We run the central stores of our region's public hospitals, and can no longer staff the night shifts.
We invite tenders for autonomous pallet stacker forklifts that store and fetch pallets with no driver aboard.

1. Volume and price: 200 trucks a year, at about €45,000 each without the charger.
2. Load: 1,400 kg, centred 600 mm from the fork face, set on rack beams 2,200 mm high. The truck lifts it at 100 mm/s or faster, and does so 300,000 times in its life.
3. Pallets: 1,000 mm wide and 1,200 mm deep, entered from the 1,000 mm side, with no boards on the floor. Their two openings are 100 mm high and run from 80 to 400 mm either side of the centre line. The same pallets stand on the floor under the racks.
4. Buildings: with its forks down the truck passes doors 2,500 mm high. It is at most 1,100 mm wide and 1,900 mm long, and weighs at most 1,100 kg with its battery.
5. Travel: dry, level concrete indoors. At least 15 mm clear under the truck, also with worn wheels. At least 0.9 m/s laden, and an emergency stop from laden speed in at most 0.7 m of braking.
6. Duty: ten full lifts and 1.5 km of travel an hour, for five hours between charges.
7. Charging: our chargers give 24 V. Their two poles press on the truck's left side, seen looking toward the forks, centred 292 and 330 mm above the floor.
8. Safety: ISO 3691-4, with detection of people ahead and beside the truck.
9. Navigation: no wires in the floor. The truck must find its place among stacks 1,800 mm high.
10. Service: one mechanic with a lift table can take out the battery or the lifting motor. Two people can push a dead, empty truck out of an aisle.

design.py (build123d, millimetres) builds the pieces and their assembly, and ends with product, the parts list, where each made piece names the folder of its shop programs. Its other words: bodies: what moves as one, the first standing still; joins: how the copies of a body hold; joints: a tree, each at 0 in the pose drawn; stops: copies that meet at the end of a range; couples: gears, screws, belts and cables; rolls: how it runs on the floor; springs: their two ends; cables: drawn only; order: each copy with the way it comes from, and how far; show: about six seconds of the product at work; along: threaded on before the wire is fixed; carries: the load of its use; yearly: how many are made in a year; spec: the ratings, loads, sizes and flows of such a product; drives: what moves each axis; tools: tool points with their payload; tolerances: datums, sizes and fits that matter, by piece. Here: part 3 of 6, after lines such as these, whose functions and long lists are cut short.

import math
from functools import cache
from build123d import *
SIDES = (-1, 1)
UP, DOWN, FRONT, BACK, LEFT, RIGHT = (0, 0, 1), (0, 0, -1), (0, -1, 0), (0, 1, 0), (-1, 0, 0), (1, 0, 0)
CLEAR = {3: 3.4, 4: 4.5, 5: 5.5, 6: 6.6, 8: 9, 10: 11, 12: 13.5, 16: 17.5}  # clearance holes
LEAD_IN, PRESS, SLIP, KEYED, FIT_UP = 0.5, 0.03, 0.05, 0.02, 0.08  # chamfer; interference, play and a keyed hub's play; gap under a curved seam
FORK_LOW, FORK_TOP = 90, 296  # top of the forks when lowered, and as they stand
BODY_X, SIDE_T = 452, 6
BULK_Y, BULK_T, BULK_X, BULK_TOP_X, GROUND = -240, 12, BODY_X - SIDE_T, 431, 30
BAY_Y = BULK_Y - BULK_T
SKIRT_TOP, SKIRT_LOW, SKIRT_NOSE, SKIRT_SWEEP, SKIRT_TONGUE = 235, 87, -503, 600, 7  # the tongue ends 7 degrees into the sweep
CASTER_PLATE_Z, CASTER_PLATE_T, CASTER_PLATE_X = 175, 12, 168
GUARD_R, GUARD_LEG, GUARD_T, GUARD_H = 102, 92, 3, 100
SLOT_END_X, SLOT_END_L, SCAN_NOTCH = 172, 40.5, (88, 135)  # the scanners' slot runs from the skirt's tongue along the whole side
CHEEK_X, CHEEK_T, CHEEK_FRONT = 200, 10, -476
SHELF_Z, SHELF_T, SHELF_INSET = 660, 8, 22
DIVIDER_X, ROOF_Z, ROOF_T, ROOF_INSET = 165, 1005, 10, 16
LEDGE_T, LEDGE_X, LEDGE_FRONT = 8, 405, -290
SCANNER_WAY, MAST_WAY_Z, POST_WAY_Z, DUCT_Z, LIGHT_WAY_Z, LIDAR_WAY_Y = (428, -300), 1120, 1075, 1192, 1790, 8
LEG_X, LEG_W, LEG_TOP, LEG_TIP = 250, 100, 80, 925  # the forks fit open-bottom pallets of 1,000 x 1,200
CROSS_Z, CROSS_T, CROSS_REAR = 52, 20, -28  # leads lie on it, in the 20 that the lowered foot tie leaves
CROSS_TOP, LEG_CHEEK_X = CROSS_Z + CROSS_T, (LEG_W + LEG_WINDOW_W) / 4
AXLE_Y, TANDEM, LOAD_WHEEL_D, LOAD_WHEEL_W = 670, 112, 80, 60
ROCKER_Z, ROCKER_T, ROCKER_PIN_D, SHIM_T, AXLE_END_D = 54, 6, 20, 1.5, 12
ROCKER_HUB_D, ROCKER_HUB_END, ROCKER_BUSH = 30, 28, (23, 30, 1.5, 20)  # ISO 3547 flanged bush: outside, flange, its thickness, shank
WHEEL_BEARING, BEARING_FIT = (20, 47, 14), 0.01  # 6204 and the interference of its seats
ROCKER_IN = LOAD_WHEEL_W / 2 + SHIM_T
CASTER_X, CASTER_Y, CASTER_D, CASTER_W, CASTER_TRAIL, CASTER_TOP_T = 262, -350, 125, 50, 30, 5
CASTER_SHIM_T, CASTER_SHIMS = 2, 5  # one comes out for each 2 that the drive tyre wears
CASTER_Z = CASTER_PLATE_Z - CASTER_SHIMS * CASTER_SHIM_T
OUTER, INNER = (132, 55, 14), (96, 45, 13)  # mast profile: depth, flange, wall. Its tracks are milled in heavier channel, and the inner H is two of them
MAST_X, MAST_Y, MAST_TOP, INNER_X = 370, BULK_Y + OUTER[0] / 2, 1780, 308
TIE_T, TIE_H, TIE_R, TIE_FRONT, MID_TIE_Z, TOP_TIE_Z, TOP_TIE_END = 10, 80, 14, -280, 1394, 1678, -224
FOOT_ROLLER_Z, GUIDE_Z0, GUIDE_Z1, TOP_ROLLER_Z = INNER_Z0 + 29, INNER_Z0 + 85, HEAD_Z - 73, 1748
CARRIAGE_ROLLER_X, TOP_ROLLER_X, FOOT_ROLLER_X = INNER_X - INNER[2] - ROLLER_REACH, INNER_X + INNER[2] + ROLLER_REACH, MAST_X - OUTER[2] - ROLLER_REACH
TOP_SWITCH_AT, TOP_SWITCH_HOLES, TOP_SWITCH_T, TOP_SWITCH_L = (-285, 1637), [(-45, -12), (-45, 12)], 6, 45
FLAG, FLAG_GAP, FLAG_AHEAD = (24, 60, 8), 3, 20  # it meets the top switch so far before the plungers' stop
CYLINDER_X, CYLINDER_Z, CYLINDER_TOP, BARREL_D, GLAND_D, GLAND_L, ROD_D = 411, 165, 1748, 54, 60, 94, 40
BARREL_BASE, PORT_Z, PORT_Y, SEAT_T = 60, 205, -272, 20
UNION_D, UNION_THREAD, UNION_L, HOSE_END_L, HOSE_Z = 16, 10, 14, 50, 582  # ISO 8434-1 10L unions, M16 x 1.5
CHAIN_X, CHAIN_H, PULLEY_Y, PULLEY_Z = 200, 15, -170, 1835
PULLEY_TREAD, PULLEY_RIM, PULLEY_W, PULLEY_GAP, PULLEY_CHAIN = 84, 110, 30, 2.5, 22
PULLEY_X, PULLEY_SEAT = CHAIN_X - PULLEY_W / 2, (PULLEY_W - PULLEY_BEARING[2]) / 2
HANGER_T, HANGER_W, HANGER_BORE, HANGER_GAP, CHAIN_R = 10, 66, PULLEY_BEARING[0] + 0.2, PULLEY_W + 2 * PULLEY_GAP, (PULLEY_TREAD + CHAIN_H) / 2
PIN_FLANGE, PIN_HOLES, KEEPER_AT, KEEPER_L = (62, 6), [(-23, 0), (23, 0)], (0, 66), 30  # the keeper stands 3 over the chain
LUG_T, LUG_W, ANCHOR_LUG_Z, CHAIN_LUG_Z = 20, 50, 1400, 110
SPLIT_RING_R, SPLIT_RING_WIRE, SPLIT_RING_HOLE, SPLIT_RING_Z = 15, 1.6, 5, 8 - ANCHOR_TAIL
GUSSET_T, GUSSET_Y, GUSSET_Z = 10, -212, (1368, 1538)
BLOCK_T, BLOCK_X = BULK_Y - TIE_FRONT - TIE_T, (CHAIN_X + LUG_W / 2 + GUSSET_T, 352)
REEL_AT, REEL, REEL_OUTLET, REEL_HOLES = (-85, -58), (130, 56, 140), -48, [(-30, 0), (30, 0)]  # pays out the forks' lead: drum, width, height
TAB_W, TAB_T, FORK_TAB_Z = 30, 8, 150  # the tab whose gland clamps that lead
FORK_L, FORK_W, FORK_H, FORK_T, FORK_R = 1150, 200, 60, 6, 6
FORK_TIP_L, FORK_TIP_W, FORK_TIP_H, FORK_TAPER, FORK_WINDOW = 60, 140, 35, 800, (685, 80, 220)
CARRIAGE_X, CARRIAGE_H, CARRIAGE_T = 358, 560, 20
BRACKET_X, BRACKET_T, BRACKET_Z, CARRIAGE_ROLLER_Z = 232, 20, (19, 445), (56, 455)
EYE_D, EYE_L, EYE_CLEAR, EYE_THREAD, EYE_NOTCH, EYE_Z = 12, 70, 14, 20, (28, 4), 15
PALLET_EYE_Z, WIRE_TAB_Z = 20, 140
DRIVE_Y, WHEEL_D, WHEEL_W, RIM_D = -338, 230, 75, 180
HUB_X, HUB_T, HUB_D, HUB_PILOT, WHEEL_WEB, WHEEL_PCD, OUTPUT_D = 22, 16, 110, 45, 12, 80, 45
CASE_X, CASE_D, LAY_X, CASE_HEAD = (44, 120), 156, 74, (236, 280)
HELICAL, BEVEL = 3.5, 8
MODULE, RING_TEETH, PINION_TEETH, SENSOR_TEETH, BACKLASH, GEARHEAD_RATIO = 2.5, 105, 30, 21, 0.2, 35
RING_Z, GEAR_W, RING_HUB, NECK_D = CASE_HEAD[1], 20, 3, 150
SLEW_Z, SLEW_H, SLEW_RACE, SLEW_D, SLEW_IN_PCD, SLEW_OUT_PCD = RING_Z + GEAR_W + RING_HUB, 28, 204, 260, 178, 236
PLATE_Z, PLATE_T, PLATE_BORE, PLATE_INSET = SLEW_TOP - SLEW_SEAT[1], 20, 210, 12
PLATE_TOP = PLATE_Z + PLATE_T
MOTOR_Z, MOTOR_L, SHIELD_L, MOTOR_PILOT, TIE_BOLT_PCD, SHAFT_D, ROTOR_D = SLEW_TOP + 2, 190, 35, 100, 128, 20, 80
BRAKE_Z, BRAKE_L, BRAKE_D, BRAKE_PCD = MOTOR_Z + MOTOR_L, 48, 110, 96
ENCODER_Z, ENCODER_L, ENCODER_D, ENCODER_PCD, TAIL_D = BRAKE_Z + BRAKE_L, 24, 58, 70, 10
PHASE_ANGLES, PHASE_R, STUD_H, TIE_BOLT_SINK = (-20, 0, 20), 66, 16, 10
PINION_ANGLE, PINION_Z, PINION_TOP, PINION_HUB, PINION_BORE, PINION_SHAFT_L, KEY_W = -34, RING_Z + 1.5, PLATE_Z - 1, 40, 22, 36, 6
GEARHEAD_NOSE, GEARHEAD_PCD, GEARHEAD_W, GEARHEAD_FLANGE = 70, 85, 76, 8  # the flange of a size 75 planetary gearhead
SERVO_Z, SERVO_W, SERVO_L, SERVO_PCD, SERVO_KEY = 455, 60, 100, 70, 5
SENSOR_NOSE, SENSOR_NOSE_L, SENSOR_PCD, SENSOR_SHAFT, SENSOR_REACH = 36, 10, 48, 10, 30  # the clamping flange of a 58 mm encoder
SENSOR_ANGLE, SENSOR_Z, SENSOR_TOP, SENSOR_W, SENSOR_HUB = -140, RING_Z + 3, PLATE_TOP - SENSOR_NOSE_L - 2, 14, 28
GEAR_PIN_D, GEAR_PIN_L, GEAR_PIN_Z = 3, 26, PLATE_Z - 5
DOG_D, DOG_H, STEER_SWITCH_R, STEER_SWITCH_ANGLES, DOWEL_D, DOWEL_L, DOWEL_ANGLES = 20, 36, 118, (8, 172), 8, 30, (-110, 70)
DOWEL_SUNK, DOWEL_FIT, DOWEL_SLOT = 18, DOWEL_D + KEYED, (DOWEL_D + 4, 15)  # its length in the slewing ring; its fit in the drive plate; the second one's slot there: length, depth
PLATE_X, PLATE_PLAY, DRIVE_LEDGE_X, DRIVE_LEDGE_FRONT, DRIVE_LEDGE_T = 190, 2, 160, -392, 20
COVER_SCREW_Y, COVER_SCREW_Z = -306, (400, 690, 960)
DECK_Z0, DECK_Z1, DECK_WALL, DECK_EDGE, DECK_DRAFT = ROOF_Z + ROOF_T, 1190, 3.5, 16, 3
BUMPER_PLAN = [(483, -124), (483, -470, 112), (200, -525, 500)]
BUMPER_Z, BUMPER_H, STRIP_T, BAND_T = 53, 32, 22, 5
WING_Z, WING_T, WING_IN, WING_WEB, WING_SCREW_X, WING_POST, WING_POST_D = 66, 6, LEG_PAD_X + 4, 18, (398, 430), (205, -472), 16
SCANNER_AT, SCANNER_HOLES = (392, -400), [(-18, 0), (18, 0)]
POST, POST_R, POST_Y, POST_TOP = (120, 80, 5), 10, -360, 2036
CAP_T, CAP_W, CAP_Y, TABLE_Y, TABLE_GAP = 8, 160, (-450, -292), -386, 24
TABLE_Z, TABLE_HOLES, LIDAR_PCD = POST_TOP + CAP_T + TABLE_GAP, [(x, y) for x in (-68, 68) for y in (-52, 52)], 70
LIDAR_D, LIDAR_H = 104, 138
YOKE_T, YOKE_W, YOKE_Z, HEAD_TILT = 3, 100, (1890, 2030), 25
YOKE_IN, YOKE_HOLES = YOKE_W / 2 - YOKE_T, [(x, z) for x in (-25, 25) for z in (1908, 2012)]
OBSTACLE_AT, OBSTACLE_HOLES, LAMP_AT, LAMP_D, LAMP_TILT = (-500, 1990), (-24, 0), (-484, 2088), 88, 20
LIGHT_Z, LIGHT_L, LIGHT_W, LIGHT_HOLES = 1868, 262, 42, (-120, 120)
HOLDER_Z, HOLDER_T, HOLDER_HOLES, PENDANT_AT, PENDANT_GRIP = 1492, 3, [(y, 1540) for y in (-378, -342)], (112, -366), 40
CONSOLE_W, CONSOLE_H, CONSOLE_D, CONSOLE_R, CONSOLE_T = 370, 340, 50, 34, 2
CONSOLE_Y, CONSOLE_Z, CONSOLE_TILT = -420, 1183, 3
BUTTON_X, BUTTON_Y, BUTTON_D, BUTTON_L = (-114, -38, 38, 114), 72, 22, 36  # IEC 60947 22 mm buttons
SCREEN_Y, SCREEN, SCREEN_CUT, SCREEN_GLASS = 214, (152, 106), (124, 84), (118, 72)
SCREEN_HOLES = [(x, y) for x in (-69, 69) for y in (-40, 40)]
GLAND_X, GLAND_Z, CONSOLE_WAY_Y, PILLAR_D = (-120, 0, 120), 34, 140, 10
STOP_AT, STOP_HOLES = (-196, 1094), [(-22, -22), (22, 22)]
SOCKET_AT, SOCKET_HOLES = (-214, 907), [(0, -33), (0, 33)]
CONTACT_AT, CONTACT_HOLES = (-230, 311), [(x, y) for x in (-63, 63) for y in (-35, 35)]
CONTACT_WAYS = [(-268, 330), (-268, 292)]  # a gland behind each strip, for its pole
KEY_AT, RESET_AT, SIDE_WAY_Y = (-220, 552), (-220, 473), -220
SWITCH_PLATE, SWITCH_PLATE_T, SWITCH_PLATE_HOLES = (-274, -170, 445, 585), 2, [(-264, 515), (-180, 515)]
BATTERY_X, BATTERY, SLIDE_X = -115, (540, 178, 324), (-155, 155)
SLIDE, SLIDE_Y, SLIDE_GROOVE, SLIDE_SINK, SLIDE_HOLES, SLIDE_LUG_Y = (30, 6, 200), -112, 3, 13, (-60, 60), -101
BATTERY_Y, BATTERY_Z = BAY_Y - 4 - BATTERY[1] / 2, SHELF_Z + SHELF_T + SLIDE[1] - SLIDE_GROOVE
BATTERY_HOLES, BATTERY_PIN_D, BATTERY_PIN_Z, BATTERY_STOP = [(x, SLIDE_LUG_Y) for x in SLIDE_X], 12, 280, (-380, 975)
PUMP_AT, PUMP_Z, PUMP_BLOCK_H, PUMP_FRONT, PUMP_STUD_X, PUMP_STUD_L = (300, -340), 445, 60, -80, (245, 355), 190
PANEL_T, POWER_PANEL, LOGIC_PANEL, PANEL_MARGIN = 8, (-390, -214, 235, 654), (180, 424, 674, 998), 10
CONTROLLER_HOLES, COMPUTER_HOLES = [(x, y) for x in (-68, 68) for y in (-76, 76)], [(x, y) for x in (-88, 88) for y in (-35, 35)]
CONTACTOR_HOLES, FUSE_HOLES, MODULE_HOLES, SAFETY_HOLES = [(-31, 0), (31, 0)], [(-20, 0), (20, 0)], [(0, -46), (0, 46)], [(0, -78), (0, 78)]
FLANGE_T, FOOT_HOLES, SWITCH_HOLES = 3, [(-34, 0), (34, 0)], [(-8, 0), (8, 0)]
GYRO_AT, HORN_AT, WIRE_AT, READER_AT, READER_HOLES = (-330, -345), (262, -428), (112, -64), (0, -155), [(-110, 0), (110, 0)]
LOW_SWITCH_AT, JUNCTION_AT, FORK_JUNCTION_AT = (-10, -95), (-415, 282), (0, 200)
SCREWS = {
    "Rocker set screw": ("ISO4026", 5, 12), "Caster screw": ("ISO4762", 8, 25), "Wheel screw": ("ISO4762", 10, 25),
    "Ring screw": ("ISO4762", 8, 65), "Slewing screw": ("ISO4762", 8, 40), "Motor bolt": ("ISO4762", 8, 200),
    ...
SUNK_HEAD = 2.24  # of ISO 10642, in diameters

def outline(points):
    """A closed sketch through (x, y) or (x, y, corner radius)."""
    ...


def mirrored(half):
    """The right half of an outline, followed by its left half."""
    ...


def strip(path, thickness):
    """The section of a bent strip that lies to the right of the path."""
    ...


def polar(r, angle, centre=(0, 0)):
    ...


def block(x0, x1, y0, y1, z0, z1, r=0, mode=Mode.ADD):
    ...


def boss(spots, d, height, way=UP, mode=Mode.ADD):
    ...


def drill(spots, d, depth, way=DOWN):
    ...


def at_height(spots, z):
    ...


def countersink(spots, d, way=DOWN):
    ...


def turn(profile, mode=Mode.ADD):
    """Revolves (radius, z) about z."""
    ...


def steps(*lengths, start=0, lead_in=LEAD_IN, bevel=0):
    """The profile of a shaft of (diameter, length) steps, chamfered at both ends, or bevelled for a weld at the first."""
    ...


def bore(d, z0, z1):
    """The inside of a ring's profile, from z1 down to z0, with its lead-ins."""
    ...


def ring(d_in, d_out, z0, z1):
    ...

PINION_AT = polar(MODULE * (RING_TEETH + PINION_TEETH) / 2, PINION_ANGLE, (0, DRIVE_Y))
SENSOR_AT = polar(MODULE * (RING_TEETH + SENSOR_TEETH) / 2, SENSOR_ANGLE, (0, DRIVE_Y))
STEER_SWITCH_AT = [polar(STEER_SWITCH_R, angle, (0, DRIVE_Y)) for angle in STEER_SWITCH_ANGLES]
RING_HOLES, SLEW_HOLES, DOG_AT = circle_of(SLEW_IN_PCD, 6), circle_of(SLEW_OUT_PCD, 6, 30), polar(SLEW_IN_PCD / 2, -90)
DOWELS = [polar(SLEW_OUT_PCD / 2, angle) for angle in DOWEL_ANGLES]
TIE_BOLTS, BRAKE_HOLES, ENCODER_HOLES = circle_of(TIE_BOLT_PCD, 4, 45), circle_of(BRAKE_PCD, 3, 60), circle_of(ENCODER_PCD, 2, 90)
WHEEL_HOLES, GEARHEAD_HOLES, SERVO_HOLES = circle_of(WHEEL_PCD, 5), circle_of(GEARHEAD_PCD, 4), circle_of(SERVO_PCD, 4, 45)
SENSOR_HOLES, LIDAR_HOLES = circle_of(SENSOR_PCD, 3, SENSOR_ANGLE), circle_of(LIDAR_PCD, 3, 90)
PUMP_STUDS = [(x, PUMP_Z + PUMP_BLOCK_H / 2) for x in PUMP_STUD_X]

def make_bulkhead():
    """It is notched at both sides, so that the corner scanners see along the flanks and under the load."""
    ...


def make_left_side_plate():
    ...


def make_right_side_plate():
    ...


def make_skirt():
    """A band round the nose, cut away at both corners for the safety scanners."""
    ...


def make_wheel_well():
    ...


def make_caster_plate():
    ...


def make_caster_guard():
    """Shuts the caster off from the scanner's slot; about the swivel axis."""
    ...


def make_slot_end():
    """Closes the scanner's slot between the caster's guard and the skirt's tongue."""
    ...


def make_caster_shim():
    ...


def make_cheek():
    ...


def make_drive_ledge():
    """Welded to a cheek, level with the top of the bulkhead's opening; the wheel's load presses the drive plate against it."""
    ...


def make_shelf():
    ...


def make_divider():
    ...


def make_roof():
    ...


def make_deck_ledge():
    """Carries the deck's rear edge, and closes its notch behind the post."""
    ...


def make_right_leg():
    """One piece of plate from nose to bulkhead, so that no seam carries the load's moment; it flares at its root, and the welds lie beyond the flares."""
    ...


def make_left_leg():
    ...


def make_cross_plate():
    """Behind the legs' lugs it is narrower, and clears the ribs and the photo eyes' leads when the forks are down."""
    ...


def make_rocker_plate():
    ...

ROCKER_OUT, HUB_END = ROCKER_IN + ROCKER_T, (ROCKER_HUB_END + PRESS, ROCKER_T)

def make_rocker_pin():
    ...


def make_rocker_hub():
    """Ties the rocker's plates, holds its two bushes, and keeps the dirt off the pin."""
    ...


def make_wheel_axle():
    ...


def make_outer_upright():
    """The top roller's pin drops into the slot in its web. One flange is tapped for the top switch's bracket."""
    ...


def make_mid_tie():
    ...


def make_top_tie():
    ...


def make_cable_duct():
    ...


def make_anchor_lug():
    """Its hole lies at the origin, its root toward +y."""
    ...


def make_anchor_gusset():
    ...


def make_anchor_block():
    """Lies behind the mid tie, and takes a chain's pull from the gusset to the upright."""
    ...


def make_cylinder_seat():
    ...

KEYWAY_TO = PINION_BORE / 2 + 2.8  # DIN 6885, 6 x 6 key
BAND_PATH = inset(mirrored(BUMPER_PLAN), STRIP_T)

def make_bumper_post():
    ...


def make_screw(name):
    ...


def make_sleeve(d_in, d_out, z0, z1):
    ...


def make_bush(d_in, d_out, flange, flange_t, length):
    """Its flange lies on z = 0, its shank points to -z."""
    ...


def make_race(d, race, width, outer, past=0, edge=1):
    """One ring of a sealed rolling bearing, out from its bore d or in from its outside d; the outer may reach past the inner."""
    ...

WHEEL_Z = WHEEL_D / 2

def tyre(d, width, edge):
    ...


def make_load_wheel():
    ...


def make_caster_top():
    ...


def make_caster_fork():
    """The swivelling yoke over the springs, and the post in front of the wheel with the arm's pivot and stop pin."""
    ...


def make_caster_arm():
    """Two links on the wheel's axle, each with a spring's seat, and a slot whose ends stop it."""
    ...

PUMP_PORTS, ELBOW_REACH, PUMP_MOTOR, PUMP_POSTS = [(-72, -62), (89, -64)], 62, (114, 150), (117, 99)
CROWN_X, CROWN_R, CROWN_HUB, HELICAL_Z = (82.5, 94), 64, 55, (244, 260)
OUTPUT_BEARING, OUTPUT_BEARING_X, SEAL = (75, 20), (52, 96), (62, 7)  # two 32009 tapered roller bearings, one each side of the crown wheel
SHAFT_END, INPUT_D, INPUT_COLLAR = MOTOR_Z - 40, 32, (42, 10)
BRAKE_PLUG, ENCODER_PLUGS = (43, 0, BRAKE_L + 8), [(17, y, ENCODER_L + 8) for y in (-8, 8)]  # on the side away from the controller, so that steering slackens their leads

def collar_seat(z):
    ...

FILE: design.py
@cache
def make_gearbox():
    (x0, x1), (z0, z1) = CASE_X, CASE_HEAD
    with BuildPart() as part:
        boss([(x0, 0, WHEEL_Z)], CASE_D, x1 - x0, RIGHT)
        block(x0, x1 - 4, -46, 46, WHEEL_Z, z0, 14)
        boss([(0, 0, z0)], SLEW_RACE, z1 - z0)
        boss([(LAY_X, 0, z0)], 138, z1 - z0 - 1)
        turn([(0, z1), (NECK_D / 2 - SLIP, z1), (NECK_D / 2 - SLIP, MOTOR_Z - 1), (NECK_D / 2 - 1, MOTOR_Z), (0, MOTOR_Z)])
        for x, d, length in ((x0, *SEAL), (x0, CROWN_HUB + 4, OUTPUT_BEARING_X[1] - x0), (CROWN_X[0] - 1, 2 * CROWN_R + 8, CROWN_X[1] - CROWN_X[0] + 2)):
            drill([(x, 0, WHEEL_Z)], d, length, RIGHT)
        drill([(x, 0, WHEEL_Z) for x in OUTPUT_BEARING_X], *OUTPUT_BEARING, RIGHT)
        drill([(LAY_X, 0, WHEEL_Z + 42)], 22.1, 112, UP)
        drill([(LAY_X, 0, HELICAL_Z[0] - 1)], 2 * LAY_X - INPUT_D + 4, 18, UP)
        drill([(0, 0, HELICAL_Z[0] - 0.1)], INPUT_D + 0.1, MOTOR_Z, UP)
        collar_seat(CASE_HEAD[1] - INPUT_COLLAR[1])
        drill([(0, 0, MOTOR_Z)], MOTOR_PILOT, 4)
        drill(at_height(RING_HOLES, z1), 8, 17)
        drill(at_height(TIE_BOLTS, MOTOR_Z), 8, 26)
    return part.part


@cache
def make_gearbox_output():
    """Wheel hub, shaft and crown wheel, along z from the wheel's middle."""
    near, far = OUTPUT_BEARING_X[0] + OUTPUT_BEARING[1], OUTPUT_BEARING_X[1]
    with BuildPart() as part:
        turn(steps((HUB_PILOT - SLIP, 10), (HUB_D, HUB_T), (OUTPUT_D, near + SLIP - HUB_X - HUB_T), (CROWN_HUB, far - near - 2 * SLIP), (OUTPUT_D, OUTPUT_BEARING[1] - 0.5), start=HUB_X - 10))
        boss([(0, 0, CROWN_X[0])], 2 * CROWN_R, CROWN_X[1] - CROWN_X[0])
        drill(at_height(WHEEL_HOLES, HUB_X), 10, HUB_T, UP)
    return part.part


@cache
def make_lay_shaft():
    """Bevel pinion below, helical wheel above."""
    low = WHEEL_Z + 44
    with BuildPart() as part:
        turn(steps((2 * CROWN_R / BEVEL, 26), (22, HELICAL_Z[0] - low - 26), (2 * LAY_X - INPUT_D - 0.2, 16), (22, 8.9), start=low))
    return part.part


@cache
def make_gearbox_input():
    """The helical pinion with its keyed socket, into which the motor's shaft slips."""
    top = MOTOR_Z - 8
    with BuildPart() as part:
        turn(steps((INPUT_D, top - HELICAL_Z[0]), start=HELICAL_Z[0]))
        boss([(0, 0, CASE_HEAD[1] - INPUT_COLLAR[1])], *INPUT_COLLAR)
        drill([(0, 0, top)], SHAFT_D + KEYED, top - SHAFT_END + 1)
        countersink([(0, 0, top)], SHAFT_D + 2)
        block(0, SHAFT_D / 2 + 2.8, -3, 3, SHAFT_END, top, mode=Mode.SUBTRACT)
    return part.part


@cache
def make_wheel_rim():
    half, web = WHEEL_W / 2, HUB_X - WHEEL_WEB
    with BuildPart() as part:
        turn([(RIM_D / 2, -half), (RIM_D / 2, half), (RIM_D / 2 - 12, half), (RIM_D / 2 - 16, HUB_X), *bore(HUB_PILOT, web, HUB_X), (RIM_D / 2 - 16, web), (RIM_D / 2 - 10, -half)])
        drill(at_height(WHEEL_HOLES, HUB_X), CLEAR[10], WHEEL_WEB)
    return part.part


@cache
def make_wheel_tyre():
    with BuildPart() as part:
        turn([(RIM_D / 2, -WHEEL_W / 2), *tyre(WHEEL_D, WHEEL_W, 8), (RIM_D / 2, WHEEL_W / 2)])
    return part.part


@cache
def make_slewing_inner_ring():
    with BuildPart() as part:
        add(make_race(NECK_D, SLEW_RACE, SLEW_H, False))
        drill(at_height(RING_HOLES, SLEW_H), CLEAR[8], SLEW_H)
        drill([(*DOG_AT, SLEW_H)], 8, 16)
    return part.part


@cache
def make_slewing_outer_ring():
    with BuildPart() as part:
        add(make_race(SLEW_D, SLEW_RACE, SLEW_H, True))
        drill(at_height(SLEW_HOLES, SLEW_H), 8, SLEW_H)
        drill(at_height(DOWELS, SLEW_H), DOWEL_D, DOWEL_SUNK + 2)
    return part.part


def end_shield(z, way):
    """Of the traction motor: its outer face at z, its hollow toward way."""
    seat, deep = WHEEL_BEARING[1] / 2, WHEEL_BEARING[2]
    turn([(r, z + way * h) for r, h in ((SHAFT_D / 2 + 1, 0), (NECK_D / 2, 0), (NECK_D / 2, SHIELD_L), (58, SHIELD_L), (58, 18), (seat, 18), (seat, 18 - deep), (SHAFT_D / 2 + 1, 18 - deep))])
    drill(at_height(TIE_BOLTS, z), CLEAR[8], SHIELD_L, (0, 0, way))


@cache
def make_motor_flange():
    with BuildPart() as part:
        end_shield(MOTOR_Z, 1)
        turn(ring(MOTOR_PILOT - 12, MOTOR_PILOT - SLIP, MOTOR_Z - 3, MOTOR_Z))
    return part.part


@cache
def make_motor_tail():
    with BuildPart() as part:
        end_shield(BRAKE_Z, -1)
        boss([(*polar(PHASE_R, angle), BRAKE_Z) for angle in PHASE_ANGLES], 13, STUD_H)
        drill(at_height(BRAKE_HOLES, BRAKE_Z), 5, 15)
        drill(at_height(TIE_BOLTS, BRAKE_Z), 14, TIE_BOLT_SINK)
    return part.part


@cache
def make_motor_stator():
    low, high = MOTOR_Z + SHIELD_L, BRAKE_Z - SHIELD_L
    with BuildPart() as part:
        turn(ring(ROTOR_D + 0.8, NECK_D, low, high))
        turn([(43, low - 15, 4), (56, low - 15, 4), (56, high + 15, 4), (43, high + 15, 4)])
        drill(at_height(TIE_BOLTS, high), CLEAR[8], high - low)
    return part.part


@cache
def make_motor_rotor():
    core = MOTOR_L - 2 * SHIELD_L
    with BuildPart() as part:
        turn(steps((SHAFT_D, MOTOR_Z + 18 - SHAFT_END), (26, SHIELD_L - 18), (ROTOR_D, core), (26, SHIELD_L - 18), (SHAFT_D, 18 + BRAKE_L - 4), (TAIL_D, ENCODER_L), start=SHAFT_END))
        block(0, SHAFT_D / 2 + 2.5, -3, 3, SHAFT_END + 3, SHAFT_END + 28)
        block(0, SHAFT_D / 2 + 2.5, -3, 3, BRAKE_Z + 2, BRAKE_Z + 20)
    return part.part


@cache
def make_brake():
    """Friction plate, three hollow adjusters, and the magnet with its sprung armature; two screws release it, so that a dead truck can be pushed."""
    with BuildPart() as part:
        turn(ring(40, BRAKE_D, 0, 5))
        boss(at_height(BRAKE_HOLES, 5), 10, 9)
        turn([(20, 14), (BRAKE_D / 2, 14), (BRAKE_D / 2, BRAKE_L, 2), (20, BRAKE_L)])
        boss([BRAKE_PLUG], 12, 8, DOWN)
        with BuildSketch(Plane.XY.offset(BRAKE_L)):
            with Locations(*[polar(BRAKE_PLUG[0], angle) for angle in (120, 240)]):
                RegularPolygon(4, 6, major_radius=False)
        extrude(amount=4)
        drill(at_height(BRAKE_HOLES, BRAKE_L), CLEAR[5], BRAKE_L)
        drill(at_height(ENCODER_HOLES, BRAKE_L), 3, 10)
    return part.part


@cache
def make_brake_disc():
    with BuildPart() as part:
        turn(ring(SHAFT_D + 4, 80, 5.4, 13.6))
        turn(ring(SHAFT_D + KEYED, 36, 2, 20))
        block(0, SHAFT_D / 2 + 2.8, -3, 3, 2, 20, mode=Mode.SUBTRACT)
    return part.part


@cache
def make_motor_encoder():
    with BuildPart() as part:
        turn([(0, 0), (ENCODER_D / 2, 0), (ENCODER_D / 2, ENCODER_L, 2), (0, ENCODER_L)])
        block(-7, 7, -ENCODER_PCD / 2 - 5, ENCODER_PCD / 2 + 5, 0, FLANGE_T, 5)
        boss(ENCODER_PLUGS, 12, 8, DOWN)
        drill([(0, 0, 0)], TAIL_D + SLIP, ENCODER_L - 3, UP)
        drill(at_height(ENCODER_HOLES, 0), CLEAR[3], FLANGE_T, UP)
    return part.part


SERVO_SHAFT, CARRIER_Z, GEARHEAD_NECK, PINION_END = (14, 28), (PLATE_TOP + 14, PLATE_TOP + 46), 30, PINION_TOP - PINION_SHAFT_L
SUN_COLLAR_Z = CARRIER_Z[1] + 18
SERVO_PLUGS = [((0, SERVO_W / 2 + 11, SERVO_L - 16), 22), ((0, SERVO_W / 2 + 11, SERVO_L - 42), 12)]  # power and encoder, each with its diameter


@cache
def make_gearhead():
    with BuildPart() as part:
        turn(steps((GEARHEAD_NOSE - SLIP, PLATE_T), (GEARHEAD_NOSE, SERVO_Z - PLATE_TOP - 18), start=PLATE_Z))
        with BuildSketch(Plane.XY.offset(PLATE_TOP)):
            RectangleRounded(GEARHEAD_W, GEARHEAD_W, 8, rotation=45)
        extrude(amount=GEARHEAD_FLANGE)
        block(-SERVO_W / 2, SERVO_W / 2, -SERVO_W / 2, SERVO_W / 2, SERVO_Z - 18, SERVO_Z, 4)
        drill([(0, 0, PLATE_Z)], GEARHEAD_NECK + SLIP, SERVO_Z, UP)
        drill([(0, 0, CARRIER_Z[0] - 0.1)], 57, CARRIER_Z[1] - CARRIER_Z[0] + 0.2, UP)
        collar_seat(SUN_COLLAR_Z)
        drill([(0, 0, SERVO_Z)], 50, 4)
        drill(at_height(GEARHEAD_HOLES, PLATE_TOP), CLEAR[6], GEARHEAD_FLANGE, UP)
        drill(at_height(SERVO_HOLES, SERVO_Z), 5, 15)
    return part.part


@cache
def make_gearhead_output():
    """The planet carrier with its keyed shaft."""
    with BuildPart() as part:
        turn(steps((PINION_BORE - KEYED, PINION_SHAFT_L), (GEARHEAD_NECK, CARRIER_Z[0] - PINION_TOP), (56, CARRIER_Z[1] - CARRIER_Z[0]), start=PINION_END))
        block(8, KEYWAY_TO - 0.3, 0.01 - KEY_W / 2, KEY_W / 2 - 0.01, PINION_END + 2, PINION_TOP - 2)
        drill([(0, 0, PINION_END)], 8, 19, UP)
    return part.part


@cache
def make_gearhead_input():
    """The sun with its keyed socket, into which the servo's shaft slips."""
    top = SERVO_Z - 5.5
    with BuildPart() as part:
        turn(steps((12, 14), (GEARHEAD_NECK, top - CARRIER_Z[1] - 14.5), start=CARRIER_Z[1] + 0.5))
        boss([(0, 0, SUN_COLLAR_Z)], *INPUT_COLLAR)
        drill([(0, 0, top)], SERVO_SHAFT[0] + KEYED, top - SERVO_Z + SERVO_SHAFT[1] + 1)
        countersink([(0, 0, top)], SERVO_SHAFT[0] + 2)
        block(0, SERVO_SHAFT[0] / 2 + 2.3, -SERVO_KEY / 2, SERVO_KEY / 2, SERVO_Z - SERVO_SHAFT[1], top, mode=Mode.SUBTRACT)
    return part.part

@cache
def make_servo():
    half = SERVO_W / 2
    with BuildPart() as part:
        block(-half, half, -half, half, 0, SERVO_L, 4)
        drill(at_height(SERVO_HOLES, GEARHEAD_FLANGE), 16, SERVO_L, UP)
        boss([(0, 0, 0)], 50 - SLIP, 3, DOWN)
        for at, d in SERVO_PLUGS:
            boss([at], d, 12, FRONT)
        drill([(0, 0, -3)], SERVO_SHAFT[0] + SLIP, SERVO_L - 2, UP)
        drill([(0, 0, 14.9)], 31, 60.2, UP)
        drill(at_height(SERVO_HOLES, 0), CLEAR[5], GEARHEAD_FLANGE, UP)
    return part.part


@cache
def make_servo_rotor():
    with BuildPart() as part:
        turn(steps((SERVO_SHAFT[0], SERVO_SHAFT[1] + 15), (30, 60), (SERVO_SHAFT[0], 18), start=-SERVO_SHAFT[1]))
        block(0, SERVO_SHAFT[0] / 2 + 2, -SERVO_KEY / 2, SERVO_KEY / 2, 2 - SERVO_SHAFT[1], -8)
    return part.part


ANGLE_ENCODER_H = 56


@cache
def make_angle_encoder():
    with BuildPart() as part:
        turn(steps((SENSOR_NOSE - SLIP, SENSOR_NOSE_L), (ENCODER_D, ANGLE_ENCODER_H - 12), (14, 12), start=PLATE_TOP - SENSOR_NOSE_L))
        drill([(0, 0, PLATE_TOP + 20)], SENSOR_SHAFT + SLIP, 20 + SENSOR_NOSE_L)
        drill([(0, 0, PLATE_TOP + 9.9)], 30, 4.2, UP)
        drill(at_height(SENSOR_HOLES, PLATE_TOP), 4, 12, UP)
    return part.part


@cache
def make_angle_shaft():
    end = PLATE_TOP - SENSOR_REACH
    with BuildPart() as part:
        turn(steps((SENSOR_SHAFT - KEYED, SENSOR_REACH + 10), (28, 4), start=end))
        drill([(SENSOR_SHAFT / 2, 0, GEAR_PIN_Z)], GEAR_PIN_D, SENSOR_SHAFT, LEFT)
    return part.part


# ---------------------------------------------------------------- bought: electrics, each on its mounting face

SWITCH, POST_H, POST_W, POST_Y_OFF, PLUG_D, PLUG_H = (30, 18, 18), 58, 16, 30, 12, 8
CONTROLLER_POSTS = {"B+": (-43, 62), "B-": (-43, -62), "P": (4, -62), "U": (4, 62), "V": (26, 62), "W": (48, 62)}
CONTROLLER_PLUGS = {"key": (-14, 0), "bus": (8, 0), "STO": (30, 0), "encoder": (52, 0)}
COMPUTER_PLUGS = [(x, y) for y in (-28, 28) for x in (-60, -36, -12, 12, 36, 60)]
MODULE_PLUGS, JUNCTION_PLUGS = [(x, y) for y in (-24, 24) for x in (-14, 14)], [(x, y) for y in range(-66, 67, 22) for x in (-13, 13)]
DRIVER_PLUGS, DRIVER_POSTS, DRIVER_MOTOR_PLUG = {"encoder": (-20, 29), "bus": (0, 29), "STO": (20, 29), "switch": (-20, 8)}, [(-20, -27), (20, -27)], (12, 3)
SAFETY_ROWS = (("trunk", "main contactor", "pump contactor"), ("brake", "encoder", "scanner"), ("supply", "traction STO", "holding valve"),
               ("steering STO", "board", "pressure"), ("computer", "top switch", "right stop"), ("console stop", "pendant", "left stop"))
SAFETY_PLUGS = {name: (26 * (column - 1), 22 * (row - 2.5)) for row, names in enumerate(SAFETY_ROWS) for column, name in enumerate(names)}
COMPUTER_H, MODULE_H, SAFETY_H, JUNCTION_H = 50, 42, 70, 22


def flanged(size, fixings, plugs=()):
    """A box (x, y, height) on a flange that reaches its M4 holes, with keyed sockets on top."""
    x, y, height = size[0] / 2, size[1] / 2, size[2]
    reach_x, reach_y = max(x, *(abs(h[0]) + 7 for h in fixings)), max(y, *(abs(h[1]) + 7 for h in fixings))
    block(-reach_x, reach_x, -reach_y, reach_y, 0, FLANGE_T, 4)
    block(-x, x, -y, y, 0, height, 4)
    drill(at_height(fixings, 0), CLEAR[4], FLANGE_T, UP)
    if plugs:
        boss(at_height(plugs, height), PLUG_D, PLUG_H)


def terminals(spots):
    for x, y in spots:
        block(x - POST_W / 2, x + POST_W / 2, y - POST_W / 2, y + POST_W / 2, FLANGE_T, POST_H + POST_W / 2, 2)


@cache
def make_unit(size, fixings, plugs=(), posts=()):
    with BuildPart() as part:
        flanged(size, fixings, plugs)
        terminals(posts)
    return part.part


def unit(size, fixings, plugs=(), posts=()):
    return make_unit(size, tuple(fixings), tuple(plugs), tuple(posts))


TWO_POSTS = [(0, -POST_Y_OFF), (0, POST_Y_OFF)]


@cache
def make_computer():
    with BuildPart() as part:
        flanged((160, 100, COMPUTER_H), COMPUTER_HOLES, COMPUTER_PLUGS)
        for y in (-10, -2, 6):
            block(-72, 72, y, y + 4, COMPUTER_H - 6, COMPUTER_H, mode=Mode.SUBTRACT)
        boss([(-70, 49, 30)], 9, 16, BACK)  # wireless antenna
    return part.part


@cache
def make_servo_driver():
    """Its supply lands on two posts, and the motor's lead on an M23 power socket."""
    with BuildPart() as part:
        flanged((64, 78, MODULE_H), MODULE_HOLES, DRIVER_PLUGS.values())
        terminals(DRIVER_POSTS)
        boss([(*DRIVER_MOTOR_PLUG, MODULE_H)], 23, PLUG_H)
    return part.part


@cache
def make_cable_reel():
    """Its spring keeps the lead taut, and slip rings bring it to the socket in the end of its foot, on which the M12 plug stands."""
    d, width, height = REEL
    with BuildPart() as part:
        block(-REEL_FOOT, REEL_FOOT, -width / 2, width / 2, 0, 24, 4)
        boss([(0, -width / 2, height - d / 2)], d, width, BACK)
        boss([(REEL_OUTLET, 0, height)], 16, d / 2, DOWN)
        boss([REEL_PLUG], PLUG_D, PLUG_L + PLUG_H + 1, LEFT)
        boss([REEL_PLUG], PLUG_BODY, PLUG_L, LEFT)
        drill(at_height(REEL_HOLES, 0), 6, 14, UP)
    return part.part


PLUG_BODY, PLUG_L, REEL_FOOT = 14.5, 40, 45
REEL_PLUG, READER_PLUG = (REEL_FOOT + PLUG_H + PLUG_L, -14, 12), (-133, 11, 11)


@cache
def make_horn():
    with BuildPart() as part:
        flanged((44, 44, 12), FOOT_HOLES)
        turn([(0, 12), (22, 12), (22, 40, 6), (8, 40), (5, 30), (0, 30)])
        boss([(0, 18, 24)], 9, 10, BACK)
    return part.part


@cache
def make_height_encoder():
    with BuildPart() as part:
        flanged((50, 66, 30), FOOT_HOLES)
        boss([(-25, 0, 56)], 66, 50, RIGHT)
        boss([(0, 0, 85)], 14, 25)
        boss([(-24, 18, 15)], PLUG_D, PLUG_H + 1, LEFT)
    return part.part


@cache
def make_proximity_switch():
    """It senses at one end, and its lead leaves the other."""
    x, y, height = SWITCH
    with BuildPart() as part:
        block(-x / 2, x / 2, -y / 2, y / 2, 0, height, 2)
        drill(at_height(SWITCH_HOLES, 0), CLEAR[4], height, UP)
    return part.part


@cache
def make_floor_reader():
    with BuildPart() as part:
        block(-125, 125, -25, 25, 0, 22, 6)
        drill(at_height(READER_HOLES, 0), CLEAR[5], 22, UP)
        drill(at_height(READER_HOLES, 22), 10, 6)
        boss([READER_PLUG], PLUG_D, PLUG_H + 1, RIGHT)
    return part.part


@cache
def make_barrel_sensor(length):
    """Threaded M12 x 1 all along; its face lies at the origin and looks toward -z."""
    with BuildPart() as part:
        turn(steps((EYE_D, length)))
    return part.part


BATTERY_SOCKET, BATTERY_SIGNALS = (34, -10, 76, 60, 130), [(-25, 110), (-25, 220)]  # the power socket's depth, y and z; the y and z of two plugs
BATTERY_LUG_T = 4


@cache
def make_battery():
    """Two handles draw it out on its slides until its lug meets the stop screw; with that out, it goes on to a lift table. Pins hold its back."""
    x, y, height = BATTERY[0] / 2, BATTERY[1] / 2, BATTERY[2]
    with BuildPart() as part:
        block(-x, x, -y, y, 0, height, 6)
        block(-x + 10, x - 10, -y + 10, y - 10, height - 2, height, 4, Mode.SUBTRACT)
        for slide in SLIDE_X:
            block(slide - SLIDE[0] / 2 - 1, slide + SLIDE[0] / 2 + 1, -y, y, 0, SLIDE_GROOVE, mode=Mode.SUBTRACT)
            block(slide - SLIDE[0] / 2, slide + SLIDE[0] / 2, SLIDE_Y, 10 - y, SLIDE_GROOVE, SLIDE_GROOVE + BATTERY_LUG_T, 6)
            boss([(slide, y, BATTERY_PIN_Z)], BATTERY_PIN_D, 14, BACK)
        for s in SIDES:
            extrude(Pos(s * 110, -y, 200) * strip(mirrored([(65, 1), (65, -38, 20)]), 10), 14, dir=UP)
        block(x - 1, x + 7, y - 26, y - 6, BATTERY_STOP[1] - BATTERY_Z - 10, BATTERY_STOP[1] - BATTERY_Z + 10)
        block(-x - BATTERY_SOCKET[0], -x + 2, *BATTERY_SOCKET[1:], 3)
        boss([(x - 1, *spot) for spot in BATTERY_SIGNALS], PLUG_D, PLUG_H + 1, RIGHT)
        drill(at_height(BATTERY_HOLES, SLIDE_GROOVE), CLEAR[8], BATTERY_LUG_T, UP)
    return part.part


@cache
def make_corner_scanner():
    """Hangs from z = 0, with its window in the skirt's slot."""
    with BuildPart() as part:
        block(-30, 30, -30, 30, -50, 0, 14)
        turn([(0, -50), (28, -50), (26, -86), (26, -94, 4), (0, -94)])
        boss([(0, 29, -14)], PLUG_D, PLUG_H + 1, BACK)
        drill(at_height(SCANNER_HOLES, 0), 5, 12)
    return part.part


@cache
def make_bumper_strip():
    with BuildPart() as part:
        extrude(outline(mirrored(BUMPER_PLAN)), BUMPER_H, dir=UP)
        fillet([e for e in part.edges() if abs((e @ 0).Z - (e @ 1).Z) < 1e-6 and e.center().Y < BUMPER_PLAN[0][1] - 1], 13)
        extrude(outline(BAND_PATH), BUMPER_H, dir=UP, mode=Mode.SUBTRACT)
    return part.part


@cache
def make_lidar():
    r = LIDAR_D / 2
    with BuildPart() as part:
        turn([(0, 0), (r + 8, 0), (r + 8, 22), (r + 2, 44), (r, 46), (r, 70), (r - 2, 70), (r - 2, 112), (r, 112), (r - 1, LIDAR_H, 12), (0, LIDAR_H)])
        drill(at_height(LIDAR_HOLES, 0), 5, 12, UP)
    return part.part


@cache
def make_obstacle_scanner():
    """It looks toward -y, with its hood below."""
    with BuildPart() as part:
        block(-YOKE_IN, YOKE_IN, -46, 38, -32, 32, 10)
        turn([(0, -32), (37, -32), (31, -64, 4), (0, -64)])
        boss([(0, 37, -16)], PLUG_D, PLUG_H + 1, BACK)
        for s in SIDES:
            drill([(s * YOKE_IN, -ahead, 0) for ahead in OBSTACLE_HOLES], 5, 12, (-s, 0, 0))
    return part.part


@cache
def make_spot_lamp():
    """About its trunnion; it shines toward +z."""
    r = LAMP_D / 2
    with BuildPart() as part:
        turn([(0, 0), (12, 0), (12, 18), (r - 12, 20, 8), (r, 45), (r, 70), (0, 70)])
        boss([(-YOKE_IN, 0, 0)], 26, 2 * YOKE_IN, RIGHT)
        for s in SIDES:
            drill([(s * YOKE_IN, 0, 0)], 5, 12, (-s, 0, 0))
    return part.part


@cache
def make_lens(d, z, height):
    with BuildPart() as part:
        turn([(0, z), (d / 2, z), (d / 2, z + height, 0.8 * height), (0, z + height)])
    return part.part


@cache
def make_light_bar():
    with BuildPart() as part:
        block(-LIGHT_W / 2, LIGHT_W / 2, -LIGHT_L / 2, LIGHT_L / 2, 0, 10, 8)
        chamfer(part.edges().group_by(Axis.Z)[-1], 3)
        drill([(0, y, 0) for y in LIGHT_HOLES], CLEAR[4], 10, UP)
    return part.part


PENDANT_NECK, PENDANT_TILT, PENDANT_HEAD = 82, 18, (82, 112, 52)


@cache
def make_pendant():
    """Its grip stands in the holder at z = 0."""
    width, height, depth = PENDANT_HEAD
    with BuildPart() as part:
        turn([(0, -60), (PENDANT_GRIP / 2, -60, 8), (PENDANT_GRIP / 2, 0), (24, 0), (25, 40), (22, PENDANT_NECK + 10), (0, PENDANT_NECK + 10)])
        with BuildSketch(Plane.XZ):
            with Locations(Location((22, PENDANT_NECK + height / 2 - 2), -PENDANT_TILT)):
                RectangleRounded(width, height, 12)
        extrude(amount=depth / 2, both=True)
        boss([(20, -depth / 2, PENDANT_NECK + 42)], 20, 7, FRONT)
        boss([(38, 0, PENDANT_NECK + height - 18)], 14, 24)
    return part.part


def barrel():
    """The 22 mm threaded barrel and contact block of a panel device."""
    turn(steps((BUTTON_D, 14), start=-14)[:3] + [(BUTTON_D / 2, 0), (0, 0)])
    boss([(0, 0, -14)], BUTTON_D - 3, BUTTON_L - 14, DOWN)


@cache
def make_push_button():
    with BuildPart() as part:
        barrel()
        turn([(0, 0), (15, 0), (15, 9, 2), (12, 9), (12, 12, 2), (0, 12)])
    return part.part


@cache
def make_stop_button():
    with BuildPart() as part:
        barrel()
        turn([(0, 0), (15, 0), (15, 14), (22, 16), (22, 30, 9), (0, 30)])
    return part.part


@cache
def make_key_switch():
    with BuildPart() as part:
        barrel()
        turn([(0, 0), (15, 0), (13, 8), (0, 8)])
        with BuildSketch(Plane.YZ):
            add(outline(mirrored([(4, 8), (4, 13), (11, 16, 3), (11, 34, 8)])))
        extrude(amount=1.5, both=True)
    return part.part


@cache
def make_screen():
    (x, y), (cut_x, cut_y), (glass_x, glass_y) = ([v / 2 for v in size] for size in (SCREEN, SCREEN_CUT, SCREEN_GLASS))
    with BuildPart() as part:
        block(-x, x, -y, y, 0, 8, 5)
        block(0.5 - cut_x, cut_x - 0.5, 0.5 - cut_y, cut_y - 0.5, -26, 0, 3)
        block(-glass_x, glass_x, -glass_y, glass_y, 6, 8, mode=Mode.SUBTRACT)
        drill(at_height(SCREEN_HOLES, 0), 3, 6, UP)
    return part.part


@cache
def make_screen_glass():
    with BuildPart() as part:
        block(-SCREEN_GLASS[0] / 2, SCREEN_GLASS[0] / 2, -SCREEN_GLASS[1] / 2, SCREEN_GLASS[1] / 2, 6, 7.5)
    return part.part


def sunk_holes(spots, height):
    drill(at_height(spots, 0), CLEAR[4], height, UP)
    drill(at_height(spots, SUNK_SEAT), 8, height, UP)


SUNK_SEAT, STOP_H, CONTACT_H, CONTACT_WELL, CONTACT_STRIP, CONTACT_STRIP_AT = 4, 14, 22, 10, (112, 22), [(0, -19), (0, 19)]


@cache
def make_stop_box():
    with BuildPart() as part:
        block(-38, 38, -38, 38, 0, STOP_H, 22)
        fillet(part.edges().group_by(Axis.Z)[-1], 4)
        sunk_holes(STOP_HOLES, STOP_H)
    return part.part


@cache
def make_stop_knob():
    with BuildPart() as part:
        turn([(0, STOP_H), (13, STOP_H), (13, STOP_H + 6), (20, STOP_H + 8), (20, STOP_H + 20, 8), (0, STOP_H + 20)])
    return part.part


@cache
def make_charging_socket():
    with BuildPart() as part:
        block(-36, 36, -42, 42, 0, 8, 5)
        block(-28, 28, -27, 27, 8, 13, 4)
        block(-4, 10, -25, 25, 13, 18, 3)
        sunk_holes(SOCKET_HOLES, 8)
    return part.part


@cache
def make_charging_contact():
    with BuildPart() as part:
        block(-72, 72, -45, 45, 0, CONTACT_H, 4)
        chamfer(part.edges().group_by(Axis.Z)[-1], 2)
        sunk_holes(CONTACT_HOLES, CONTACT_H)
        drill([(CONTACT_AT[0] - y, z - CONTACT_AT[1], 0) for y, z in CONTACT_WAYS], 20, CONTACT_WELL, UP)  # the wells of its terminals
        with Locations(*CONTACT_STRIP_AT):
            add(make_contact_strip(), mode=Mode.SUBTRACT)
    return part.part


@cache
def make_contact_strip():
    """Its foot is moulded into the plate."""
    x, y = CONTACT_STRIP[0] / 2, CONTACT_STRIP[1] / 2
    with BuildPart() as part:
        block(-x, x, -y, y, CONTACT_H - 3, CONTACT_H + 3)
        block(-x + 6, x - 6, -y - 3, y + 3, CONTACT_H - 6, CONTACT_H - 3)
    return part.part


# ---------------------------------------------------------------- places

def upright(y):
    """For plates that stand across the truck: x across, y up, z toward the front from that y."""
    return Plane.XZ.offset(-y).location


def sideways(x, thickness, sides=SIDES):
    """For plates that stand along the truck, from x outward on each side: x along, y up."""
    return [Plane.YZ.offset(x if s > 0 else -x - thickness).location for s in sides]


def flat_pair(z, thickness):
    """A level plate turned over for the left side, and as drawn for the right."""
    return [Pos(0, 0, z + thickness) * Rot(0, 180, 0), Pos(0, 0, z)]


def aim(point, way):
    return Plane(Vector(*point), z_dir=way).location


def facing(s, x, y, z):
    """On a face that looks outward on side s: y up, z outward."""
    return Plane((s * x, y, z), x_dir=(0, s, 0), z_dir=(s, 0, 0)).location


def point(place, *local):
    return tuple((place * Pos(*local)).position)


def screws(name, places, spots=((0, 0),), z=0):
    """Screws whose heads bear at that height over each place."""
    return [place * Pos(x, y, z) * make_screw(name) for place in places for x, y in spots]


def sunk(name, d):
    """How far a countersunk screw's head lies under the rim of a countersink of that diameter."""
    return (d - SUNK_HEAD * SCREWS[name][1]) / 2


def meshed(angle, teeth):
    """The turn at which a gear at that bearing from the steering ring meshes with it."""
    return angle + 180 + (angle * RING_TEETH + 180) / teeth


UNDER = Rot(180, 0, 0)
DRIVE, PINION, SENSOR = Pos(0, DRIVE_Y), Pos(*PINION_AT), Pos(*SENSOR_AT)
PINION_TURN, SENSOR_TURN = Rot(0, 0, meshed(PINION_ANGLE, PINION_TEETH)), Rot(0, 0, meshed(SENSOR_ANGLE, SENSOR_TEETH) + 12 * 360 / SENSOR_TEETH)
WHEEL = facing(1, 0, DRIVE_Y, WHEEL_Z)
LOAD_WHEELS = [(s * LEG_X, AXLE_Y + k * TANDEM / 2, LOAD_WHEEL_D / 2) for s in SIDES for k in SIDES]
WHEEL_ENDS = [facing(s, 0, 0, 0) for s in SIDES]
ROCKERS = [Pos(s * LEG_X, AXLE_Y, ROCKER_Z) for s in SIDES]
CASTERS = [Pos(s * CASTER_X, CASTER_Y, CASTER_Z) for s in SIDES]
CASTER_WHEELS = [(s * CASTER_X, CASTER_Y + CASTER_TRAIL, CASTER_D / 2) for s in SIDES]
TOP_ROLLERS, TOP_PINS = [facing(s, TOP_ROLLER_X, MAST_Y, TOP_ROLLER_Z) * UNDER for s in SIDES], [facing(s, MAST_X, MAST_Y, TOP_ROLLER_Z) for s in SIDES]
FOOT_ROLLERS = [facing(s, FOOT_ROLLER_X, MAST_Y, FOOT_ROLLER_Z) for s in SIDES]
CARRIAGE_ROLLERS = [facing(s, CARRIAGE_ROLLER_X, MAST_Y, FORK_TOP + z) for s in SIDES for z in CARRIAGE_ROLLER_Z]
ROLLERS = TOP_ROLLERS + CARRIAGE_ROLLERS + FOOT_ROLLERS
PULLEYS = [facing(s, PULLEY_X, PULLEY_Y, PULLEY_Z) for s in SIDES]
HANGER_X = (PULLEY_X - PULLEY_GAP - HANGER_T, PULLEY_X + PULLEY_W + PULLEY_GAP)
PULLEY_PINS, KEEPERS = [facing(s, HANGER_X[0], PULLEY_Y, PULLEY_Z) for s in SIDES], [place * Pos(*KEEPER_AT, -PULLEY_GAP) for place in PULLEYS]
ANCHORS = [Pos(s * CHAIN_X, y, z) for y, z in ((PULLEY_Y - CHAIN_R, ANCHOR_LUG_Z), (PULLEY_Y + CHAIN_R, FORK_TOP + CHAIN_LUG_Z)) for s in SIDES]
CARRIAGE, CARRIAGE_BACK = Pos(0, 0, FORK_TOP), Pos(0, 0, FORK_TOP) * upright(-CARRIAGE_T)
CABLE_REEL, FORK_TAB = Pos(*REEL_AT, CROSS_TOP), CARRIAGE * Pos(REEL_AT[0] + REEL_OUTLET, REEL_AT[1], FORK_TAB_Z)
EYES = [CARRIAGE * aim(at, FRONT) for at in (*[(s * LEG_X, FORK_L - EYE_NOTCH[1], EYE_Z - FORK_TIP_H) for s in SIDES], (0, -1, PALLET_EYE_Z))]
EYE_NUT_Z = (FORK_TIP_L - EYE_NOTCH[1], FORK_TIP_L - EYE_NOTCH[1], CARRIAGE_T - 1)
TOP_SWITCH, FLAG_Y = upright(BULK_Y) * Pos(*TOP_SWITCH_AT), MAST_Y - INNER[0] / 2
TOP_SWITCH_FACE = TOP_SWITCH * Pos(0, 0, BULK_Y - FLAG_Y + FLAG[2] + FLAG_GAP)
SPLIT_RING_DROP = SPLIT_RING_HOLE / 2 + math.sqrt((SPLIT_RING_R - SPLIT_RING_WIRE / 2) ** 2 - 8 ** 2)  # it hangs on both rims of its hole
STRAPS = [Pos(s * CYLINDER_X, MAST_Y, MID_TIE_Z + TIE_H / 2) * Rot(0, 0, -90 * s) for s in SIDES]
PUMP, PANEL, CASTER_TOP = Pos(*PUMP_AT, PUMP_Z), upright(BAY_Y - PANEL_T), CASTER_PLATE_Z + CASTER_PLATE_T
PUMP_NUTS = [upright(PUMP_AT[1] + PUMP_FRONT) * Pos(*at) for at in PUMP_STUDS]
UPPER_PORT, LOWER_PORT = PUMP * Pos(*PUMP_PORTS[0], PUMP_BLOCK_H + UNION_L), PUMP * Pos(*PUMP_PORTS[1], -UNION_L) * UNDER
CYLINDER_PORTS = [aim((s * CYLINDER_X, PORT_Y, PORT_Z), FRONT) for s in SIDES]
BATTERY_AT = Pos(BATTERY_X, BATTERY_Y, BATTERY_Z)
GYRO, HORN, HEIGHT_ENCODER = Pos(*GYRO_AT, CASTER_TOP) * Rot(0, 0, 90), Pos(*HORN_AT, SHELF_Z + SHELF_T), Pos(*WIRE_AT, CROSS_TOP)
READER = Pos(*READER_AT, CROSS_Z) * UNDER
JUNCTION, FORK_JUNCTION = facing(-1, CHEEK_X + CHEEK_T, *JUNCTION_AT), CARRIAGE_BACK * Pos(*FORK_JUNCTION_AT)
SWITCHES = [*[Pos(*at, PLATE_TOP) for at in STEER_SWITCH_AT], Pos(*LOW_SWITCH_AT, CROSS_TOP)]
SCANNERS = [Pos(s * SCANNER_AT[0], SCANNER_AT[1], CASTER_PLATE_Z) for s in SIDES]
STOPS = [facing(s, BODY_X, *STOP_AT) for s in SIDES]
SOCKET, CONTACT = facing(-1, BODY_X, *SOCKET_AT), facing(-1, BODY_X, *CONTACT_AT)
SIDE_KEY, SIDE_RESET = (facing(-1, BODY_X + SWITCH_PLATE_T, *at) for at in (KEY_AT, RESET_AT))
TABLE, POST_TOP_AT = Pos(0, TABLE_Y, TABLE_Z), Pos(0, TABLE_Y, POST_TOP)
OBSTACLE, LAMP = Pos(0, *OBSTACLE_AT) * Rot(HEAD_TILT, 0, 0), Pos(0, *LAMP_AT) * Rot(90 + LAMP_TILT, 0, 0)
LIGHTS = [facing(s, POST[0] / 2, POST_Y, LIGHT_Z) for s in SIDES]
PENDANT = Pos(*PENDANT_AT, HOLDER_Z + HOLDER_T)
CONSOLE = Pos(0, CONSOLE_Y, CONSOLE_Z) * Rot(90 - CONSOLE_TILT, 0, 0)
FACE = CONSOLE * Pos(0, 0, CONSOLE_D + CONSOLE_T)
BUTTONS = [FACE * Pos(x, BUTTON_Y) for x in BUTTON_X]
GLANDS = [CONSOLE * Pos(x, 0, GLAND_Z) * Rot(90, 0, 0) for x in GLAND_X]
CONTACT_GLANDS = [aim((-BULK_X, *at), RIGHT) for at in CONTACT_WAYS]
COVER_FIXINGS = [facing(s, BODY_X, COVER_SCREW_Y, z) for s in SIDES for z in COVER_SCREW_Z]
NUT_H, THIN_NUT_H, RING_NUT_H = 14.8, 8, 6

if __name__ == "__main__":
    assembly = Compound(children=[
        upright(BULK_Y) * make_bulkhead(),  # Bulkhead-1
        sideways(BULK_X, SIDE_T)[0] * make_left_side_plate(),  # Left side plate-1
        sideways(BULK_X, SIDE_T)[1] * make_right_side_plate(),  # Right side plate-1
        Pos(0, 0, SKIRT_LOW) * make_skirt(),  # Skirt-1
        Pos(0, 0, CROSS_Z) * make_wheel_well(),  # Wheel well-1
        *[place * make_caster_plate() for place in flat_pair(CASTER_PLATE_Z, CASTER_PLATE_T)],  # Caster plate
        *[Pos(s * CASTER_X, CASTER_Y, CASTER_PLATE_Z - GUARD_H) * Rot(0, 0, 45 * (s - 1)) * make_caster_guard() for s in SIDES],  # Caster guard
        *[Pos(0, CASTER_Y - GUARD_R, CASTER_PLATE_Z) * place * make_slot_end() for place in sideways(SLOT_END_X, GUARD_T)],  # Slot end
        *[place * make_cheek() for place in sideways(CHEEK_X, CHEEK_T)],  # Cheek
        *[place * make_drive_ledge() for place in flat_pair(PLATE_TOP, DRIVE_LEDGE_T)],  # Drive ledge
        Pos(0, 0, SHELF_Z) * make_shelf(),  # Shelf-1
        sideways(DIVIDER_X, SHELF_T)[1] * make_divider(),  # Divider-1
        Pos(0, 0, ROOF_Z) * make_roof(),  # Roof-1
        Pos(0, 0, DECK_Z1 - DECK_WALL - LEDGE_T) * make_deck_ledge(),  # Deck ledge-1
        Pos(0, 0, GROUND) * make_left_leg(),  # Left leg-1
        Pos(0, 0, GROUND) * make_right_leg(),  # Right leg-1
        Pos(0, 0, CROSS_Z) * make_cross_plate(),  # Cross plate-1
        *[Pos(s * WING_POST[0], WING_POST[1], WING_Z + WING_T) * make_bumper_post() for s in SIDES],  # Bumper post
        *[Pos(s * MAST_X, MAST_Y, LEG_TOP) * Rot(0, 0, 90 * s) * make_outer_upright() for s in SIDES],  # Outer upright
        Pos(0, 0, MID_TIE_Z) * make_mid_tie(),  # Mid tie-1
        Pos(0, 0, TOP_TIE_Z) * make_top_tie(),  # Top tie-1
        Pos(0, TIE_FRONT + TIE_T, DUCT_Z) * make_cable_duct(),  # Cable duct-1
        *[place * Rot(0, 0, 180) * make_anchor_lug() for place in ANCHORS[:2]],  # Anchor lug
        *[place * make_anchor_gusset() for place in sideways(CHAIN_X + LUG_W / 2, GUSSET_T)],  # Anchor gusset
        *[facing(s, BLOCK_X[0], BULK_Y - BLOCK_T / 2, MID_TIE_Z + TIE_H / 2) * Rot(0, 0, 90) * make_anchor_block() for s in SIDES],  # Anchor block
        *[place * make_cylinder_seat() for place in flat_pair(CYLINDER_Z - SEAT_T, SEAT_T)],  # Cylinder seat

        *[place * end * Pos(0, 0, ROCKER_IN) * make_rocker_plate() for place in ROCKERS for end in WHEEL_ENDS],  # Rocker plate
        *[place * WHEEL_ENDS[1] * make_rocker_hub() for place in ROCKERS],  # Rocker hub
        *[place * end * Pos(0, 0, ROCKER_OUT) * make_bush(ROCKER_PIN_D, ROCKER_BUSH[0] + PRESS, *ROCKER_BUSH[1:]) for place in ROCKERS for end in WHEEL_ENDS],  # Rocker bush
        *[place * end * make_rocker_pin() for place, end in zip(ROCKERS, WHEEL_ENDS)],  # Rocker pin

        *screws("Rocker set screw", [place * UNDER for place in ROCKERS], [(k * LEG_CHEEK_X, 0) for k in SIDES], (ROCKER_PIN_D - SLIP) / 2 + 12),  # Rocker set screw
        *[aim(at, RIGHT) * make_wheel_axle() for at in LOAD_WHEELS],  # Wheel axle
        *[aim(at, RIGHT) * make_load_wheel() for at in LOAD_WHEELS],  # Load wheel
        *[Pos(at) * end * Pos(0, 0, LOAD_WHEEL_W / 2 - WHEEL_BEARING[2]) * make_sleeve(WHEEL_BEARING[0], 28.6, 0, WHEEL_BEARING[2]) for at in LOAD_WHEELS for end in WHEEL_ENDS],  # Wheel bearing inner ring
        *[Pos(at) * end * Pos(0, 0, LOAD_WHEEL_W / 2 - WHEEL_BEARING[2]) * make_sleeve(28.7, WHEEL_BEARING[1], 0, WHEEL_BEARING[2]) for at in LOAD_WHEELS for end in WHEEL_ENDS],  # Wheel bearing outer ring
        *[Pos(at) * end * Pos(0, 0, LOAD_WHEEL_W / 2) * make_sleeve(WHEEL_BEARING[0] + 0.2, 28, 0, SHIM_T) for at in LOAD_WHEELS for end in WHEEL_ENDS],  # Shim ring
        *[place * Pos(0, 0, k * CASTER_SHIM_T) * make_caster_shim() for place in CASTERS for k in range(CASTER_SHIMS)],  # Caster shim
        *[place * make_caster_top() for place in CASTERS],  # Caster top
        *[place * make_caster_fork() for place in CASTERS],  # Caster fork
        *[place * make_caster_arm() for place in CASTERS],  # Caster arm
